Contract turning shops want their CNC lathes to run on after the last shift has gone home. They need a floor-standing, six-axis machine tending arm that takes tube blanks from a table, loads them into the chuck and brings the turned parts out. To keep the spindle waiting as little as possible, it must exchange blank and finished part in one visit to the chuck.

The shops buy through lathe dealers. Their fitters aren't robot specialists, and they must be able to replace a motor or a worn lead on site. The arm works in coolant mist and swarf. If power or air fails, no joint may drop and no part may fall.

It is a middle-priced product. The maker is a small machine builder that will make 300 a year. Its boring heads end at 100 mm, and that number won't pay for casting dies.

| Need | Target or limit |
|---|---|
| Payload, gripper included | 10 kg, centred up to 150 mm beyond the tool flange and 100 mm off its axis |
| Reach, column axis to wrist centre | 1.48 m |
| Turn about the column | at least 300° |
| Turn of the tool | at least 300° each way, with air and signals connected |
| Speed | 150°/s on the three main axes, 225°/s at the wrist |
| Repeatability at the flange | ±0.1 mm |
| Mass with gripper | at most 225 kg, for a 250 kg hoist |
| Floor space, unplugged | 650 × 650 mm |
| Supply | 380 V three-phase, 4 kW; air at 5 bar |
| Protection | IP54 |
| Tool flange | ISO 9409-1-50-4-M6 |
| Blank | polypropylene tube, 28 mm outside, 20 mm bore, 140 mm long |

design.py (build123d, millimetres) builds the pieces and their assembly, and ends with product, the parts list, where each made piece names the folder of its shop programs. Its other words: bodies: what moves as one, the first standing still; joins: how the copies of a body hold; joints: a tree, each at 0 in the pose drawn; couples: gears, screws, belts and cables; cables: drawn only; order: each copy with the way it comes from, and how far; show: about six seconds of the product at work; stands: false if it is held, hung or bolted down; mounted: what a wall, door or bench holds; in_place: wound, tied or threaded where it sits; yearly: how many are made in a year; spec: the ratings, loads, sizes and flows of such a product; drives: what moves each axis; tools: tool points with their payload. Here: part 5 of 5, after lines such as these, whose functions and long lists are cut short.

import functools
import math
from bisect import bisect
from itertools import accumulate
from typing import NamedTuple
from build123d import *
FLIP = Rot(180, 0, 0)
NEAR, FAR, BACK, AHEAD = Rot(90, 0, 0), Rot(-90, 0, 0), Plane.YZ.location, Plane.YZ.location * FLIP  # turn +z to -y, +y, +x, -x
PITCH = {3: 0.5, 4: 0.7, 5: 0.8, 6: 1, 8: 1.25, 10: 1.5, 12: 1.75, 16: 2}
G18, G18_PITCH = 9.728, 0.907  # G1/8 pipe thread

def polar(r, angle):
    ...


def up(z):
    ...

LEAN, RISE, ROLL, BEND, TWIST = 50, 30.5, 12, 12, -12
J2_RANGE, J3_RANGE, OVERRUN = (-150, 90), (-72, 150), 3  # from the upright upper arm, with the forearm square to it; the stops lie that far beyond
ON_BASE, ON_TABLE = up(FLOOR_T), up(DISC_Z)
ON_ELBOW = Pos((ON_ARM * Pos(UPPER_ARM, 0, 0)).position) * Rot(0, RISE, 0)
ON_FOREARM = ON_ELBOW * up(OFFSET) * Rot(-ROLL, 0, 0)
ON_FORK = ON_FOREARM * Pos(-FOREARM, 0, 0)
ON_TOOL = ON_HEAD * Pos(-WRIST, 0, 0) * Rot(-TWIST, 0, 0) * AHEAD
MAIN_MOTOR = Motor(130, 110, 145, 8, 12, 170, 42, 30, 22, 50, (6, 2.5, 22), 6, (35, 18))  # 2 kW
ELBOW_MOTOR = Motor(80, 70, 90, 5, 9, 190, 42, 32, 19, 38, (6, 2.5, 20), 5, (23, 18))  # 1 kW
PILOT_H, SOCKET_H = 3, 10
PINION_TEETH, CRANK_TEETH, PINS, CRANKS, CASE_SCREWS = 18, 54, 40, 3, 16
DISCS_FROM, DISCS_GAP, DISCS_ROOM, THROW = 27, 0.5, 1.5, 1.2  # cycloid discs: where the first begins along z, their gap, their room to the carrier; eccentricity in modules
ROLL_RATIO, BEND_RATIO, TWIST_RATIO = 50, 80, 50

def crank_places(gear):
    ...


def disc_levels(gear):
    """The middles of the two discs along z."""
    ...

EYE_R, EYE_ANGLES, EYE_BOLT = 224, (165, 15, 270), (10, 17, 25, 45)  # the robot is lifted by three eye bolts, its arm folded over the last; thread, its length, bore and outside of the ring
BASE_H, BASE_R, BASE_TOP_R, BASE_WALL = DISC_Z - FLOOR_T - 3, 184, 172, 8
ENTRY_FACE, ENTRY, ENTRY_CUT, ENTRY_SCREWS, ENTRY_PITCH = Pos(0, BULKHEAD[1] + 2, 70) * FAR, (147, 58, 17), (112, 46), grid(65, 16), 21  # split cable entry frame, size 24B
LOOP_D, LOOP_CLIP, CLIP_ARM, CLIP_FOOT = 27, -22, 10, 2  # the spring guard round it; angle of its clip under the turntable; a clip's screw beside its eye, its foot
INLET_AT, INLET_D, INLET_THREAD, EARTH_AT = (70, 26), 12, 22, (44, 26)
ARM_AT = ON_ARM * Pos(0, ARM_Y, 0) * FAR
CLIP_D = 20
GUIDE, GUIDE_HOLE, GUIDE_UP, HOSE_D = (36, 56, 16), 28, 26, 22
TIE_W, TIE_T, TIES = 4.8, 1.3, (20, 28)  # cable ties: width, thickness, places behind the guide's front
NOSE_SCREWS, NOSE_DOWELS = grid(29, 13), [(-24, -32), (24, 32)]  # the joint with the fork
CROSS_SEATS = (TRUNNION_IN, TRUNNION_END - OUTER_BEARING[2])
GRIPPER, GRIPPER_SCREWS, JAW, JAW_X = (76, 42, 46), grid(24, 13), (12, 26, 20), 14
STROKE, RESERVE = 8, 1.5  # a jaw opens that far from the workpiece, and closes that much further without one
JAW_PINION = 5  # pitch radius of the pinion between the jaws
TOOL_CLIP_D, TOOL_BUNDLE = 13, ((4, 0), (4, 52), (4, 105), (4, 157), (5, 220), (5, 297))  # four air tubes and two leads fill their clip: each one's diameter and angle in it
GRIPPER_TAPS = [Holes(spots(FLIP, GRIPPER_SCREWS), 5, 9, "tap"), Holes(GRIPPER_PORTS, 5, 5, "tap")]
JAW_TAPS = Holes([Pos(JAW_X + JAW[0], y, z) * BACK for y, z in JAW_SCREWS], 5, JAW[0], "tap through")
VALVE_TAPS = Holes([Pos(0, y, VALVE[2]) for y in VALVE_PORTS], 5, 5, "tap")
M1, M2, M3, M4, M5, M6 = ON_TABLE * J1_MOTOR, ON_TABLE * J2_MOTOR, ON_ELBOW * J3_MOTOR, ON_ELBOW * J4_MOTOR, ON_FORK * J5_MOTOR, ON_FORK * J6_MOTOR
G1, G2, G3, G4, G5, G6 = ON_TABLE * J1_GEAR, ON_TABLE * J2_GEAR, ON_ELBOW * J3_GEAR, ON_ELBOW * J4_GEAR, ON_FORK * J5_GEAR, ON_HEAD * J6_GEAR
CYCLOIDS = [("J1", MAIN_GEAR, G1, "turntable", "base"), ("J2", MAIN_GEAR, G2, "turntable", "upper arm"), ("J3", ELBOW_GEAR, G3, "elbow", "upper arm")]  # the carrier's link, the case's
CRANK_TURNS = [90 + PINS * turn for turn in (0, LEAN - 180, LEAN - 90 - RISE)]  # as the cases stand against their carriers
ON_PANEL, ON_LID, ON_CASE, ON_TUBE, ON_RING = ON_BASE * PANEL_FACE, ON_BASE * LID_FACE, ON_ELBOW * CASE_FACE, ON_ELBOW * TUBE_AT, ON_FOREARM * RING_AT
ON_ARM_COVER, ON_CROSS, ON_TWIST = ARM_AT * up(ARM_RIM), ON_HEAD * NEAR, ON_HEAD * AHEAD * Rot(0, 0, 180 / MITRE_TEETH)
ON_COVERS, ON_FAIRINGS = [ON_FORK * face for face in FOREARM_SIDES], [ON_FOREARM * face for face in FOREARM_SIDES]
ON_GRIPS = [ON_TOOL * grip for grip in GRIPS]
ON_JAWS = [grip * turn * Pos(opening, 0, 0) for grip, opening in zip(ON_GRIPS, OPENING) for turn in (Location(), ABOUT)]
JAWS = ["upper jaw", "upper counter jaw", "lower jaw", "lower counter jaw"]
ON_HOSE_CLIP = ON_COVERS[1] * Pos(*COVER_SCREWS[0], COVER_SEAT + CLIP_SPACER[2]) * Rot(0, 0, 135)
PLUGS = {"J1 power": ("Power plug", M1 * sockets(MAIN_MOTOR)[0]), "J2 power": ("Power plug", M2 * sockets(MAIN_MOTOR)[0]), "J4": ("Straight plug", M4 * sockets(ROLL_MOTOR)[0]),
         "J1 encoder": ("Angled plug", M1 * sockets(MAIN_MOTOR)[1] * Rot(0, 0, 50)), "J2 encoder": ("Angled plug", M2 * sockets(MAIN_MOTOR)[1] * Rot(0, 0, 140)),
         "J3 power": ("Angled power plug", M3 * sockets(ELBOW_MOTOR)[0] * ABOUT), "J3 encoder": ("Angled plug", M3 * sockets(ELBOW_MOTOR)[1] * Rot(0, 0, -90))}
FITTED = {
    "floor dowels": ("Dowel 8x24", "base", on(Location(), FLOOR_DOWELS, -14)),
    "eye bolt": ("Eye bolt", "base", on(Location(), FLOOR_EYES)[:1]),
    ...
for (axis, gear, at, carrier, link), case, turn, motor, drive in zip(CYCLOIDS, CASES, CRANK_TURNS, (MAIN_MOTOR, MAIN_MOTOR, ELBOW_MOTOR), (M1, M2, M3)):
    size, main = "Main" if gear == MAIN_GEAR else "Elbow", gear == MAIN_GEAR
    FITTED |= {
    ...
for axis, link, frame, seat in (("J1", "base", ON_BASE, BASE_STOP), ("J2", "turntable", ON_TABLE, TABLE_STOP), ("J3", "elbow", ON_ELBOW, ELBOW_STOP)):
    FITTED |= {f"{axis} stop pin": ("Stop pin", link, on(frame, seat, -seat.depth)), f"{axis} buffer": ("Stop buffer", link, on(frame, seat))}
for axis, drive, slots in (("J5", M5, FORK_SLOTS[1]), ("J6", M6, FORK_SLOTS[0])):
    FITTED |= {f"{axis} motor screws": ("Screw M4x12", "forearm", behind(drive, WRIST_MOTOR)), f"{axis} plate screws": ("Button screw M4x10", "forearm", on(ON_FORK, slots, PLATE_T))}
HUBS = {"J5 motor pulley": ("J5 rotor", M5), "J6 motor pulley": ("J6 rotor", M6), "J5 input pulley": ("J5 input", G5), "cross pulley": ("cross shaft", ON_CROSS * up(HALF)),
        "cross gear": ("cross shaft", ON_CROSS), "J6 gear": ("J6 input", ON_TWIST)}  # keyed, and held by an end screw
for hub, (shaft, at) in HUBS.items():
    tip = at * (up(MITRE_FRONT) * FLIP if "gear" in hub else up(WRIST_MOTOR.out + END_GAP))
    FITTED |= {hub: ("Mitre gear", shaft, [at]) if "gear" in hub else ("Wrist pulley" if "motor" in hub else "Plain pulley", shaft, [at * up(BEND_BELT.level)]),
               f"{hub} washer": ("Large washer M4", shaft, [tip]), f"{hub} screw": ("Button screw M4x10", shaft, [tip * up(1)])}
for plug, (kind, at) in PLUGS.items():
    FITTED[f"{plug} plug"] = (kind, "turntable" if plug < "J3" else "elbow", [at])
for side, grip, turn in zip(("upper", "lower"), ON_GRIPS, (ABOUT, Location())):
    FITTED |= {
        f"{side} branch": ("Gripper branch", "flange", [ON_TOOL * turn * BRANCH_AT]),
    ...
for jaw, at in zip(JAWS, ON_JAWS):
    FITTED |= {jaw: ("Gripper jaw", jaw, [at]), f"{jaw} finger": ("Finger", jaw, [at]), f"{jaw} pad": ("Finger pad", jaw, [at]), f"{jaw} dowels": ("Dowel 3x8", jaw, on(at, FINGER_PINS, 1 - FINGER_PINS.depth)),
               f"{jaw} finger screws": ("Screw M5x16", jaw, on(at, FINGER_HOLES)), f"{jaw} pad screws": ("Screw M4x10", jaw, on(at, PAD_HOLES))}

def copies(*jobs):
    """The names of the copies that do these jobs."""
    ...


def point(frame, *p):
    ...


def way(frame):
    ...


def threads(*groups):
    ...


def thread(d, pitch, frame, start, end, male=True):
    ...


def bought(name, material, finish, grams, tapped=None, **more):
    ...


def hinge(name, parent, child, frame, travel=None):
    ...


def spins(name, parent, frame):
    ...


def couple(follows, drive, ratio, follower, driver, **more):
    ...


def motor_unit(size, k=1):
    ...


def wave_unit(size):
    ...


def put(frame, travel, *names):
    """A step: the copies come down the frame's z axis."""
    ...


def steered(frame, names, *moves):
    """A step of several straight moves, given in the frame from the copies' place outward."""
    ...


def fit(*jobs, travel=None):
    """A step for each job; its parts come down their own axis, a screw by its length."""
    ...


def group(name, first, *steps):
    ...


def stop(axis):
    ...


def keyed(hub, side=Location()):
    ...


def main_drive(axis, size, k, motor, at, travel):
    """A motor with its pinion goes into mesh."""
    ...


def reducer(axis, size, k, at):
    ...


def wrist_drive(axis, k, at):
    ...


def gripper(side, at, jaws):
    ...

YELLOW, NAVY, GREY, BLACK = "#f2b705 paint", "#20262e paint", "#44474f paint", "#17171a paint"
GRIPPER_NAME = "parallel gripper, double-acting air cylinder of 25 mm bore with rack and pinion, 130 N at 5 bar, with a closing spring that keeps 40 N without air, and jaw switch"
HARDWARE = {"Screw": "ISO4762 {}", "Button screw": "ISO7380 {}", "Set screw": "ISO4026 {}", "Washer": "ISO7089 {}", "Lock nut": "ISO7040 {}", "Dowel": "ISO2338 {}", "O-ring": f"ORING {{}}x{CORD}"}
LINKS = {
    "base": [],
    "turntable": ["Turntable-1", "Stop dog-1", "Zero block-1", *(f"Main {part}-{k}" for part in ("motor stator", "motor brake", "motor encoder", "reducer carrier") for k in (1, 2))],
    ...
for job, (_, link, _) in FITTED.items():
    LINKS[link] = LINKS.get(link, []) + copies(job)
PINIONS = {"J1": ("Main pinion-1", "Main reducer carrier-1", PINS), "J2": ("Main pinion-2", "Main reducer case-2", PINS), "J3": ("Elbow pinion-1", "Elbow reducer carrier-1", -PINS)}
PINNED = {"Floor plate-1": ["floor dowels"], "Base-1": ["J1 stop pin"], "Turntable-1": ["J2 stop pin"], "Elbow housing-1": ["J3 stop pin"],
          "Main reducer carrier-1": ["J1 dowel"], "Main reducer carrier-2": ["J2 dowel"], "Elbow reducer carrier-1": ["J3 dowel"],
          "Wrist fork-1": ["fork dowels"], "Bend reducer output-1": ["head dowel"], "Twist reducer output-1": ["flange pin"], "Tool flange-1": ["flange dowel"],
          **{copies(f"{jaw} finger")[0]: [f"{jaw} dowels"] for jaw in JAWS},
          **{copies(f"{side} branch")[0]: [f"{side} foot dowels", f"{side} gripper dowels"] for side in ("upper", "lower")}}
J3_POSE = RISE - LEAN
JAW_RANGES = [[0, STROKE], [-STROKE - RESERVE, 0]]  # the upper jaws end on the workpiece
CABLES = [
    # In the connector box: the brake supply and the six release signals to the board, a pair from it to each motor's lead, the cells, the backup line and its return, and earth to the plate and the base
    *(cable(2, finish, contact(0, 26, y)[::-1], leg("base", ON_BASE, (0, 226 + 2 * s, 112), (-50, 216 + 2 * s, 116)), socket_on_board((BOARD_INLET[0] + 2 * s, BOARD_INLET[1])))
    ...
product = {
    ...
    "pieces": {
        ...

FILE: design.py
        "Gripper body": bought(GRIPPER_NAME, "aluminium", "#50545a paint", 380, threads(*GRIPPER_TAPS)), "Gripper jaw": bought(GRIPPER_NAME, "steel", "grey steel", 70, threads(JAW_TAPS)),
        "Gripper pinion": bought(GRIPPER_NAME, "steel", "bright steel", 3.5),
        "Solenoid valve": bought("pneumatic solenoid valve 5/2 for a manifold, M5 ports, 24 V DC 2.5 W", "aluminium", "aluminium", 110, threads(VALVE_TAPS)),
        "Push-in fitting M5": bought("push-in pneumatic fitting M5, 4 mm tube, straight, 10 bar", "brass", "nickel", 4, thread(5, PITCH[5], Location(), 0, -4)),
        "Check valve": bought("push-in pneumatic fitting G1/8 with non-return valve, 6 mm tube, straight, 10 bar", "brass", "nickel", 18, thread(G18, G18_PITCH, Location(), 0, -6)),
        "Silencer": bought("sintered bronze silencer G1/8", "brass", "brass", 8, thread(G18, G18_PITCH, Location(), 0, -6)),
        "Breather": bought("breather plug G1/8 with filter, steel", "steel", YELLOW, 12, thread(G18, G18_PITCH, Location(), 0, -6)),
        "Air inlet": bought("push-in bulkhead union M12x1, 6 mm tube, 10 bar", "brass", "nickel", 18, thread(INLET_D, 1, Location(), 0, -INLET_THREAD)), "Inlet nut": {"bought": "ISO4035 M12x1"},
        "Heavy-duty connector": bought("heavy-duty connector, size 24B bulkhead housing with keyed modules, 9 contacts 690 V 40 A, 12 contacts 500 V 16 A and earth", "aluminium", "#8b8f94 paint", 340),
        "Signal connector": bought("heavy-duty connector, size 10B bulkhead housing with keyed insert, 42 contacts 250 V 10 A", "aluminium", "#8b8f94 paint", 190),
        "Entry frame": bought("split cable entry frame, size 24B, with gasket and slit grommet inserts, IP54", "PA6", "black plastic", 130),
        "Power plug": bought("keyed motor plug M35x1, 500 V 46 A", "zinc", "#34373b paint", 130, thread(35, 1, Location(), 0, SOCKET_H - 1, False)),
        "Angled power plug": bought("keyed angled motor plug M23x1, 630 V 30 A", "zinc", "#34373b paint", 75, thread(23, 1, Location(), 0, SOCKET_H - 1, False)),
        "Straight plug": bought("hybrid motor plug M18x1, keyed for power, 630 V 14 A", "zinc", "#5c6066 paint", 35, thread(18, 1, Location(), 0, SOCKET_H - 1, False)),
        "Angled plug": bought("angled encoder plug M18x1, keyed for signals, 60 V 3 A", "zinc", "#34373b paint", 40, thread(18, 1, Location(), 0, SOCKET_H - 1, False)),
        "Cell holder": bought("battery holder for 2 AA, with a lead from each plus, a common minus and a plug", "ABS", "black plastic", 11), "Lithium cell": bought("primary lithium cell ER14505, AA, 3.6 V", "steel", "#6a3fa0 plastic", 18),
        "Standoff": {"bought": "STANDOFF M3x8"}, "Clip spacer": bought("spacer 7.5 x 4.5 x 12", "aluminium", "aluminium", 1),
        "Harness grommet": bought("slit rubber grommet with bores of 11, 9 and 6 mm, for a 40 mm hole, 2 mm panel, IP54", "rubber", "black rubber", 15),
        "Wrist lead grommet": bought("slit rubber grommet with two bores of 6 mm, for a 28 mm hole, 4 mm panel, IP54", "rubber", "black rubber", 9),
        "Wall grommet": bought("slit rubber grommet with bores of 11, 9 and 6 mm, for a 40 mm hole, 9 mm panel, IP54", "rubber", "black rubber", 18),
        "Loop clip": bought(f"P-clip {LOOP_D} mm, band 12 wide, rubber-lined steel, with captive nut M5", "steel", "zinc steel", 15, thread(5, PITCH[5], Location(), 0, CLIP_FOOT + 4, False)),
        "Lead coupling": bought("keyed inline plug and socket for a hybrid servo lead, size 15, 630 V 10 A", "PA6", "black plastic", 14),
        "Earth tag": bought("bare ring terminal 4 mm2, M5", "copper, tinned", "tin", 1.5),
        "Serrated washer": bought("serrated lock washer DIN6798 A, M5, 5.3 x 10 x 0.6", "stainless steel", "bright steel", 0.2), "Blanking screw": {"bought": "ISO7380 M4x6", "finish": YELLOW},
        "Eye bolt": bought("eye bolt DIN580 M10, 230 kg, steel C15E", "forged steel C15E", "blackened steel", 93, thread(EYE_BOLT[0], PITCH[EYE_BOLT[0]], Location(), -EYE_BOLT[1], 0)),
        "Cable clip": bought(f"P-clip {CLIP_D} mm, band 12 wide, rubber-lined steel", "steel", "zinc steel", 9), "Hose clip": bought(f"P-clip {HOSE_D} mm, band 12 wide, rubber-lined steel", "steel", "blackened steel", 12),
        "Deck clip": bought(f"P-clip {LOOP_D} mm, band 12 wide, rubber-lined steel", "steel", "zinc steel", 13), "Cable tie": bought(f"cable tie {TIE_W} x 120", "PA6", "black plastic", 0.8, flexible=True),
        "Tool clip": bought(f"P-clip {TOOL_CLIP_D} mm, band 12 wide, rubber-lined steel", "steel", "zinc steel", 7),
        "Stop buffer": bought("polyurethane tube 30 x 20 x 20, 90 Shore A", "TPU", "black rubber", 9),
        "Taper plug": bought("taper screw plug DIN906 R1/8, steel, hexagon socket", "steel", "zinc steel", 4, thread(G18, G18_PITCH, Location(), 0, -8)),
        "Grease plug": bought("screw plug DIN908 G1/8, steel, hexagon socket 5, with sealing ring", "steel", "zinc steel", 7, thread(G18, G18_PITCH, Location(), 0, -8)),
        "Large washer M4": bought("large washer ISO7093 M4, 12 x 1", "steel", "zinc steel", 0.8), "Large washer M5": bought("penny washer M5, 20 x 1.2", "steel", "zinc steel", 2.7),
        # Washers are hardened, 300 HV. Cap screws are of class 12.9 and are set in threadlocker, those that pierce a wall in thread sealant; neither is listed as a join
        **{name: {"bought": HARDWARE[kind].format(size), **({"finish": "blackened steel"} if kind == "Screw" else {})}
           for name, _, _ in FITTED.values() for kind, _, size in [name.rpartition(" ")] if kind in HARDWARE}},
    "bodies": LINKS,
    "joins": [
        *([name, "Battery lid-1", "press"] for name in copies("standoffs")), *([*pair, "snap"] for pair in zip(copies("arm grommets"), ("Arm cover-1", "Arm tip cover-1"))), ["Wrist lead grommet-1", "Belt cover-1", "snap"],
        ["Hose bush-1", "Hose guide-1", "snap"], *([name, "Cell holder-1", "snap"] for name in copies("cells")),
        ["Roll bearing inner ring-1", "Roll shaft-1", "press"], ["Cable sleeve-1", "Output ring-1", "snap"],
        ["Sleeve bush-1", "Belt cover-1", "press"], ["Hollow pulley-1", "Roll shaft-1", "clamp"], *([name, "Hose stay-1", "tie"] for name in copies("hose ties")),
        *([name, piece, "press"] for piece, jobs in PINNED.items() for name in copies(*jobs)),
        *([*pair, "glue"] for axis in PINIONS for pair in zip(copies(f"{axis} buffer"), copies(f"{axis} stop pin"))), [*copies("turntable grommet"), "Turntable-1", "snap"],
        # The trunnion slides into the pivot bearing with retaining compound, which sets once the head's screws are tight: no fitting force crosses the balls
        ["Pivot bearing inner ring-1", "Trunnion-1", "glue"], ["Pivot bearing outer ring-1", "Wrist fork-1", "press"], ["Pivot seal-1", "Wrist fork-1", "press"],
        *([name, "Cross shaft-1", "press"] for name in copies("cross inner ring", "pulley inner ring")),
        [*copies("cross seal"), "Trunnion-1", "press"]],
    "joints": [  # the ranges are the arm's own; with the gripper's plate in the plane of J5's swing, the plate meets the fork at about 110 degrees
        hinge("J1", "base", "turntable", ON_TABLE, [-170, 170]), hinge("J2", "turntable", "upper arm", G2, [a - LEAN for a in J2_RANGE]), hinge("J3", "upper arm", "elbow", G3, [a - J3_POSE for a in J3_RANGE]),
        hinge("J4", "elbow", "forearm", G4, [-180 - ROLL, 180 - ROLL]), hinge("J5", "forearm", "head", G5, [-130 - BEND, 130 - BEND]), hinge("J6", "head", "flange", ON_TOOL, [-360 - TWIST, 360 - TWIST]),
        *(spins(f"{axis} crank {k + 1}", link, at * p) for axis, gear, at, link, _ in CYCLOIDS for k, p in enumerate(crank_places(gear))),
        *(spins(f"{axis} disc {k + 1}", f"{axis} crank 1", at * crank_places(gear)[0] * Pos(*polar(THROW * gear.module, turn + 180 * k), z))
          for (axis, gear, at, _, _), turn in zip(CYCLOIDS, CRANK_TURNS) for k, z in enumerate(disc_levels(gear))),
        spins("J1 rotor", "turntable", M1), spins("J2 rotor", "turntable", M2), spins("J3 rotor", "elbow", M3), spins("J4 shaft", "elbow", ON_TUBE), spins("J4 rotor", "elbow", M4),
        spins("J5 input", "forearm", G5), spins("J5 rotor", "forearm", M5), spins("J6 input", "head", G6), spins("cross shaft", "head", ON_CROSS * up(CROSS_SEATS[0])), spins("J6 rotor", "forearm", M6),
        *(spins(f"{side} pinion", "flange", grip * up(GRIPPER[2] - 10)) for side, grip in zip(("upper", "lower"), ON_GRIPS)),
        *({"name": jaw, "type": "slide", "on": "flange", "moves": jaw, "at": point(at, JAW_X, 0, GRIPPER[2]), "axis": way(at * BACK), "range": JAW_RANGES[k // 2]}
          for k, (jaw, at) in enumerate(zip(JAWS, ON_JAWS)))],
    "couples": [
        *(step for axis, (pinion, output, pins) in PINIONS.items() for step in (
            couple(f"{axis} disc 1", axis, -pins, *copies(f"{axis} disc 1"), output, unit=True),
            couple(f"{axis} crank 1", f"{axis} disc 1", -1, *copies(f"{axis} crank 1", f"{axis} disc 1"), unit=True),
            couple(f"{axis} disc 2", f"{axis} crank 1", -1, *copies(f"{axis} disc 2", f"{axis} crank 1"), unit=True),
            couple(f"{axis} rotor", f"{axis} crank 1", -CRANK_TEETH / PINION_TEETH, pinion, *copies(f"{axis} crank 1")),
            *(couple(f"{axis} crank {k}", f"{axis} rotor", -PINION_TEETH / CRANK_TEETH, *copies(f"{axis} crank {k}"), pinion) for k in (2, 3)))),
        couple("J4 shaft", "J4", ROLL_RATIO, "Roll reducer input-1", "Roll reducer output-1", unit=True), couple("J4 rotor", "J4 shaft", None, "Roll pulley-1", "Hollow pulley-1", belt="Roll belt-1"),
        couple("J5 input", "J5", -BEND_RATIO, "Bend reducer input-1", "Bend reducer output-1", unit=True),
        couple("J5 rotor", "J5 input", None, *copies("J5 motor pulley", "J5 input pulley"), belt="Bend belt-1"),
        couple("J6 input", "J6", -TWIST_RATIO, "Twist reducer input-1", "Twist reducer output-1", unit=True), couple("cross shaft", "J6 input", -1, *copies("cross gear", "J6 gear")),
        couple("J6 rotor", "cross shaft", None, *copies("J6 motor pulley", "cross pulley"), belt="Twist belt-1"),
        *(couple(follows, drive, ratio, *copies(follows, drive), unit=True) for side in ("upper", "lower") for follows, drive, ratio in (
            (f"{side} pinion", f"{side} jaw", -math.degrees(1 / JAW_PINION)), (f"{side} counter jaw", f"{side} pinion", -math.radians(JAW_PINION))))],
    "drives": [
        {"joint": "J1", "by": motor_unit("Main", 1)[:2], "rated": 610, "peak": 1600, "speed": 150, "brake": True},
        {"joint": "J2", "by": motor_unit("Main", 2)[:2], "rated": 610, "peak": 1600, "speed": 150, "brake": True},
        {"joint": "J3", "by": motor_unit("Elbow")[:2], "rated": 305, "peak": 900, "speed": 150, "brake": True},
        {"joint": "J4", "by": motor_unit("Roll")[:2], "rated": 39, "peak": 98, "speed": 225, "brake": True},
        {"joint": "J5", "by": motor_unit("Wrist", 1)[:2], "rated": 34, "peak": 74, "speed": 225, "brake": True},
        {"joint": "J6", "by": motor_unit("Wrist", 2)[:2], "rated": 16, "peak": 34, "speed": 360, "brake": True, "with": "J5"},
        *({"joint": f"{side} jaw", "by": copies(f"{side} gripper", f"{side} jaw"), "rated": 130, "peak": 130, "speed": 80} for side in ("upper", "lower"))],
    "tools": [{"on": "Tool flange-1", "at": point(ON_TOOL), "payload_kg": 10}],
    # Supply, all from the cabinet, which takes 380 V three-phase through its breaker and a transformer:
    # - Six 220 V servo drives, behind two contactors that the two-channel stop circuit opens. Rated and peak current, and what the base's contacts and the motor's plug bear:
    #   J1, J2 11 and 33 A (40, 46 A); J3 6 and 18 A (40, 30 A); J4 3 and 9 A (16, 14 A); J5, J6 2 and 6 A (16, 10 A).
    # - 24 V 5 A for the brakes alone (3 A, fused at 4 A), through a contact of each of those contactors. The brake board has a transistor for each brake, which conducts only while that
    #   axis's drive gives its release signal: a stop closes all six, and a trip, a broken wire or a drive that isn't yet on closes its own. For rescue, the cabinet's key switch and
    #   hold-to-run buttons feed this rail and one axis's signal with the drives off.
    # - 24 V 1 A for valves and jaw switches, which a stop leaves on. A valve at rest closes its gripper; without air, the check valve and the gripper's spring keep the grip. Air is at 5 bar.
    # - 5 V 1 A for the encoders, backed by the 3.6 V cells, each behind a diode. The cells' minus has a core of its own to the encoders' 0 V, on the robot's side of the signal connector,
    #   and doesn't meet the brakes' 0 V: the encoders go on counting with the cabinet's cables pulled.
    # The power connector takes 18 phases and the brake supply on 20 of its 21 contacts. The signal connector takes 6 serial pairs, 5 V, the cells' monitor line, 6 release signals and their return,
    # 2 valve outputs, 2 jaw switch inputs and their 24 V on 28 of its 42. Earth goes from the power connector to the plate and the base, from the trunk to the upper arm, and with each motor's lead to its link.
    # Each power lead carries three phases, earth and its own brake pair from the brake board; each encoder lead the serial pair, 5 V, 0 V and the backup line. J1 and J2 have leads of their own,
    # J3 to J6 share a power and a signal trunk as far as the elbow. The signal trunk also carries the valves' outputs and the jaw switches' inputs.
    # The harness is built and tested on a board, with its motor plugs on. It is threaded base end first, whose crimped contacts then latch into the connectors; grommets and entry frame close round it.
    # It ends at the couplings on the valve bracket. From there each wrist motor has a lead of its own, with a coupling at both ends; these are drawn through the J4 sleeve one after the other.
    # J2's leads leave the turntable through an edge strip that isn't drawn
    "cables": CABLES,
    "order": [
        {"put": ["Floor plate-1"]}, *fit("floor dowels", "eye bolt", travel=20),
        group("column", ["Turntable-1"], put(FLIP, 10, "Stop dog-1"), *fit("dog washers", "dog screws"), *stop("J2"), *fit("J1 fill plug", "J2 fill plug", "turntable grommet", "upper loop clip"),
              *fit("upper loop screw", travel=400), put(ON_TABLE, 10, "Zero block-1"), *fit("zero block screws"),
              *reducer("J1", "Main", 1, G1), *reducer("J2", "Main", 2, G2),
              group("base", ["Base-1"], *stop("J1"), *fit("J1 drain plug"), steered(ON_BASE, copies("lower loop clip"), (0, 0, 32), (-70, 45, 0), (0, 200, 0)), *fit("lower loop screw", travel=BASE_H)),
              put(FLIP, 100, "@base"), *fit("J1 case screws")),
        put(ON_BASE, 30, "@column"), *fit("foot washers", "foot screws", "serrated washer 2", "earth tag 3", "base earth screw"), put(ENTRY_FACE, 100, "Entry frame-1"), *fit("entry screws"),
        group("connector plate", ["Connector plate-1"], put(ON_PANEL, 20, "Heavy-duty connector-1", "Signal connector-1"), *fit("connector screws", "earth washer", "earth stud"),
              *fit("serrated washer 1", "earth tag 1", "earth tag 2", "earth nut", travel=18),
              put(ON_PANEL, 25, "Air inlet-1"), put(ON_PANEL * FLIP, 25, "Inlet nut-1")),
        put(ON_PANEL, 30, "@connector plate"), *fit("plate screws"),
        group("battery lid", ["Battery lid-1"], put(ON_LID, 10, *copies("standoffs")), put(ON_LID * FLIP, 10, "Brake board-1"), *fit("board screws"),
              put(ON_LID * FLIP, 10, "Cell holder-1"), *fit("holder screws"), put(ON_LID * FLIP, 15, *copies("cells"))),
        put(ON_LID, 30, "@battery lid"), *fit("lid screws"),
        *main_drive("J1", "Main", 1, MAIN_MOTOR, M1, 380), *main_drive("J2", "Main", 2, MAIN_MOTOR, M2, 200), {"put": copies("J1 power plug"), "path": [[12, 0, 0], [12, 0, 160]]},
        put(ARM_AT, 40, "Upper arm-1"), *fit("J2 case washers", "J2 case screws"),
        group("elbow", ["Elbow housing-1"], *stop("J3"), *fit("J3 fill plug"), *reducer("J3", "Elbow", 1, G3), *main_drive("J3", "Elbow", 1, ELBOW_MOTOR, M3, 150),
              group("J4 reducer", wave_unit("Roll") + copies("J4 bearings", "J4 lip seal"), put(ON_TUBE, 10, "Roll shaft-1"), *fit("J4 shaft screws")), put(G4, 220, "@J4 reducer"), *fit("J4 housing screws"),
              put(ON_TUBE, 55, "Roll bearing inner ring-1", "Roll bearing outer ring-1"), *fit("J4 wave washer", travel=48), put(ON_TUBE, 45, "Bearing cap-1"), *fit("J4 cap screws"),
              group("J4 motor", motor_unit("Roll"), put(M4, 30, "Roll motor plate-1"), *fit("J4 motor screws"), put(M4, 30, "Roll pulley-1"), *fit("J4 end washer", "J4 end screw")),
              put(M4, 130, "@J4 motor"), *fit("J4 plate screws"), put(ON_TUBE, 48, "Hollow pulley-1"), *fit("J4 set screw", "J4 clamp screw"), {"put": ["Roll belt-1"], "in_place": "wound"},
              group("output ring", ["Output ring-1"], put(ON_RING * FLIP, 20, "Cable sleeve-1")), put(ON_RING, 290, "@output ring"), *fit("ring screws"),
              group("belt cover", ["Belt cover-1"], put(ON_CASE * FLIP, 24, "Sleeve bush-1"), put(ON_CASE, 12, "Wrist lead grommet-1"), *fit("breather", "cover blanks")), put(ON_CASE, 45, "@belt cover"), *fit("belt cover screws")),
        put(G3 * FLIP, 50, "@elbow"), *fit("J3 case washers", "J3 case screws", "arm grease plugs", "blanking screw", "arm clips", "arm clip screws", "serrated washer 3"),
        steered(ARM_AT, copies("arm earth tag"), (0, 0, 6), (-12, 0, 0), (0, 0, 40)), *fit("arm earth washer", "arm earth screw"),
        *(step for cover, grommet in zip(("Arm cover", "Arm tip cover"), copies("arm grommets")) for step in (group(cover, [f"{cover}-1"], put(ARM_AT, 14, grommet)), put(ARM_AT, 10, f"@{cover}"))),
        *fit("arm cover screws"),
        group("forearm", ["Wrist fork-1"], *fit("fork dowels"), put(ON_FOREARM * BACK, 12, "Forearm-1"),
              *(steered(ON_FOREARM, [name], (26, 0, 0), (0, math.copysign(40, y), 0)) for name, (y, _) in zip(copies("fork screws"), NOSE_SCREWS)), *fit("couplings", travel=340),
              put(ON_COVERS[0] * FLIP, 12, "Pivot seal-1"), put(ON_COVERS[0], 12, "Pivot bearing outer ring-1", "Pivot bearing inner ring-1"), *fit("J5 keepers", "J5 keeper screws"),
              group("head", ["Wrist head-1"], *(put(at, 10, name) for at, name in zip(FITTED["head plugs"][2], copies("head plugs")))),
              put(ON_FORK * AHEAD, 110, "@head"), group("J5 reducer", wave_unit("Bend"), *fit("head dowel")), put(G5, 35, "@J5 reducer"), *fit("J5 housing screws"),
              group("trunnion", ["Trunnion-1"], put(ON_CROSS, 20, *copies("cross seal")), put(ON_CROSS, 12, *copies("pulley inner ring", "pulley outer ring")), put(ON_CROSS * FLIP, 45, "Cross shaft-1"),
                    put(ON_CROSS * FLIP, 25, *copies("cross inner ring", "cross outer ring")), *fit("cross keys"), *keyed("cross gear", FLIP)),
              put(ON_CROSS, 50, "@trunnion"), *fit("head screws"),
              group("J6 reducer", wave_unit("Twist"), *fit("flange pin"), *keyed("J6 gear", FLIP)), put(G6, 55, "@J6 reducer"), *fit("J6 housing screws"),
              put(ON_TOOL, 14, "Tool flange-1"), *fit("flange screws"),
              *wrist_drive("J5", 1, M5), *wrist_drive("J6", 2, M6), *(step for hub in list(HUBS)[:4] for step in keyed(hub)), {"put": ["Bend belt-1", "Twist belt-1"], "in_place": "wound"},
              put(ON_COVERS[0], 25, "Wrist cover-1", "Near fairing-1"), put(ON_COVERS[1], 25, "Wrist cover-2", "Far fairing-1"),
              *fit("near cover screws", "far cover screws", "near fairing screws", "far fairing screws"), put(ON_HOSE_CLIP, 15, "Clip spacer-1"), put(ON_HOSE_CLIP, 10, "Hose clip-1"), *fit("hose clip screw")),
        put(G4, 20, "@forearm"),
        *({"put": copies("forearm screws")[2 * k:2 * k + 2], "path": [list(Vector(way(G4)) * 22), list(Vector(way(G4)) * 22 + Vector(way(ON_RING * Rot(0, 0, 90 * k) * BACK)) * 40)]} for k in range(4)),
        group("valves", ["Valve bracket-1"], put(ON_ELBOW, 10, "Manifold-1"), *fit("manifold screws", "valves", "valve screws", "valve fittings", "supply fitting", "silencers", "manifold plug"),
              put(ON_ELBOW, 10, "Stay block-1"), *fit("stay screws", "stay nuts"), put(ON_ELBOW * AHEAD, 45, "Hose stay-1"), *fit("stay set screws"), put(ON_ELBOW * AHEAD, 20, "Hose guide-1"), *fit("guide set screw"),
              put(ON_ELBOW * BACK, 22, "Hose bush-1"), {"put": copies("hose ties"), "in_place": "tied"}, *fit("tongue clips", "tongue clip screws")),
        put(ON_ELBOW, 90, "@valves"), *fit("bracket screws", "cable clip", "clip screw", *(f"{plug} plug" for plug in list(PLUGS)[1:])),
        put(ON_ELBOW, 20, *copies("deck couplings")),
        *fit("flange dowel"), put(ON_TOOL, 12, "Adapter plate-1"), *fit("adapter screws", "tool clip", "tool clip screw"), *gripper("upper", ON_GRIPS[0], JAWS[:2]), *gripper("lower", ON_GRIPS[1], JAWS[2:]),
        put(ON_GRIPS[0] * FAR, 45, "Workpiece-1")],
    "show": [
        {"move": {"J1": 90, "J2": -70, "J3": -5, "J5": -45}, "seconds": 1.4}, {"move": {"lower jaw": -STROKE}, "seconds": 0.4},
        {"move": {"J1": -80, "J2": -30, "J3": 10, "J4": 80, "J5": 20}, "seconds": 1.6}, {"move": {"J2": -115, "J3": 105, "J4": -12, "J5": -32, "J6": 180}, "seconds": 1.3},
        {"move": {"lower jaw": 0}, "seconds": 0.4}, {"move": {"J1": 0, "J2": 0, "J3": 0, "J4": 0, "J5": 0, "J6": 0}, "seconds": 1.5}],
    "stands": False, "mounted": ["Floor plate-1"],
    "spec": {"grams": 177000,
             # IP54 holds for the connector box, the motors, their plugs and the arm's links; the well and the trough hold only jacketed leads, and drain to the floor.
             # Covers, plates and lids are bedded on flange sealant, which isn't drawn
             "volts": 380, "watts": 4000, "ip": 54, "mates": [["Tool flange-1", "PCD 50"]],
             "flows": [{"of": "air", "bar": 5, "in": point(FITTED["supply fitting"][2][0], 0, 0, 10), "out": point(at, 0, 0, 10), "bore": 2} for at in FITTED["valve fittings"][2][1::2]]}}
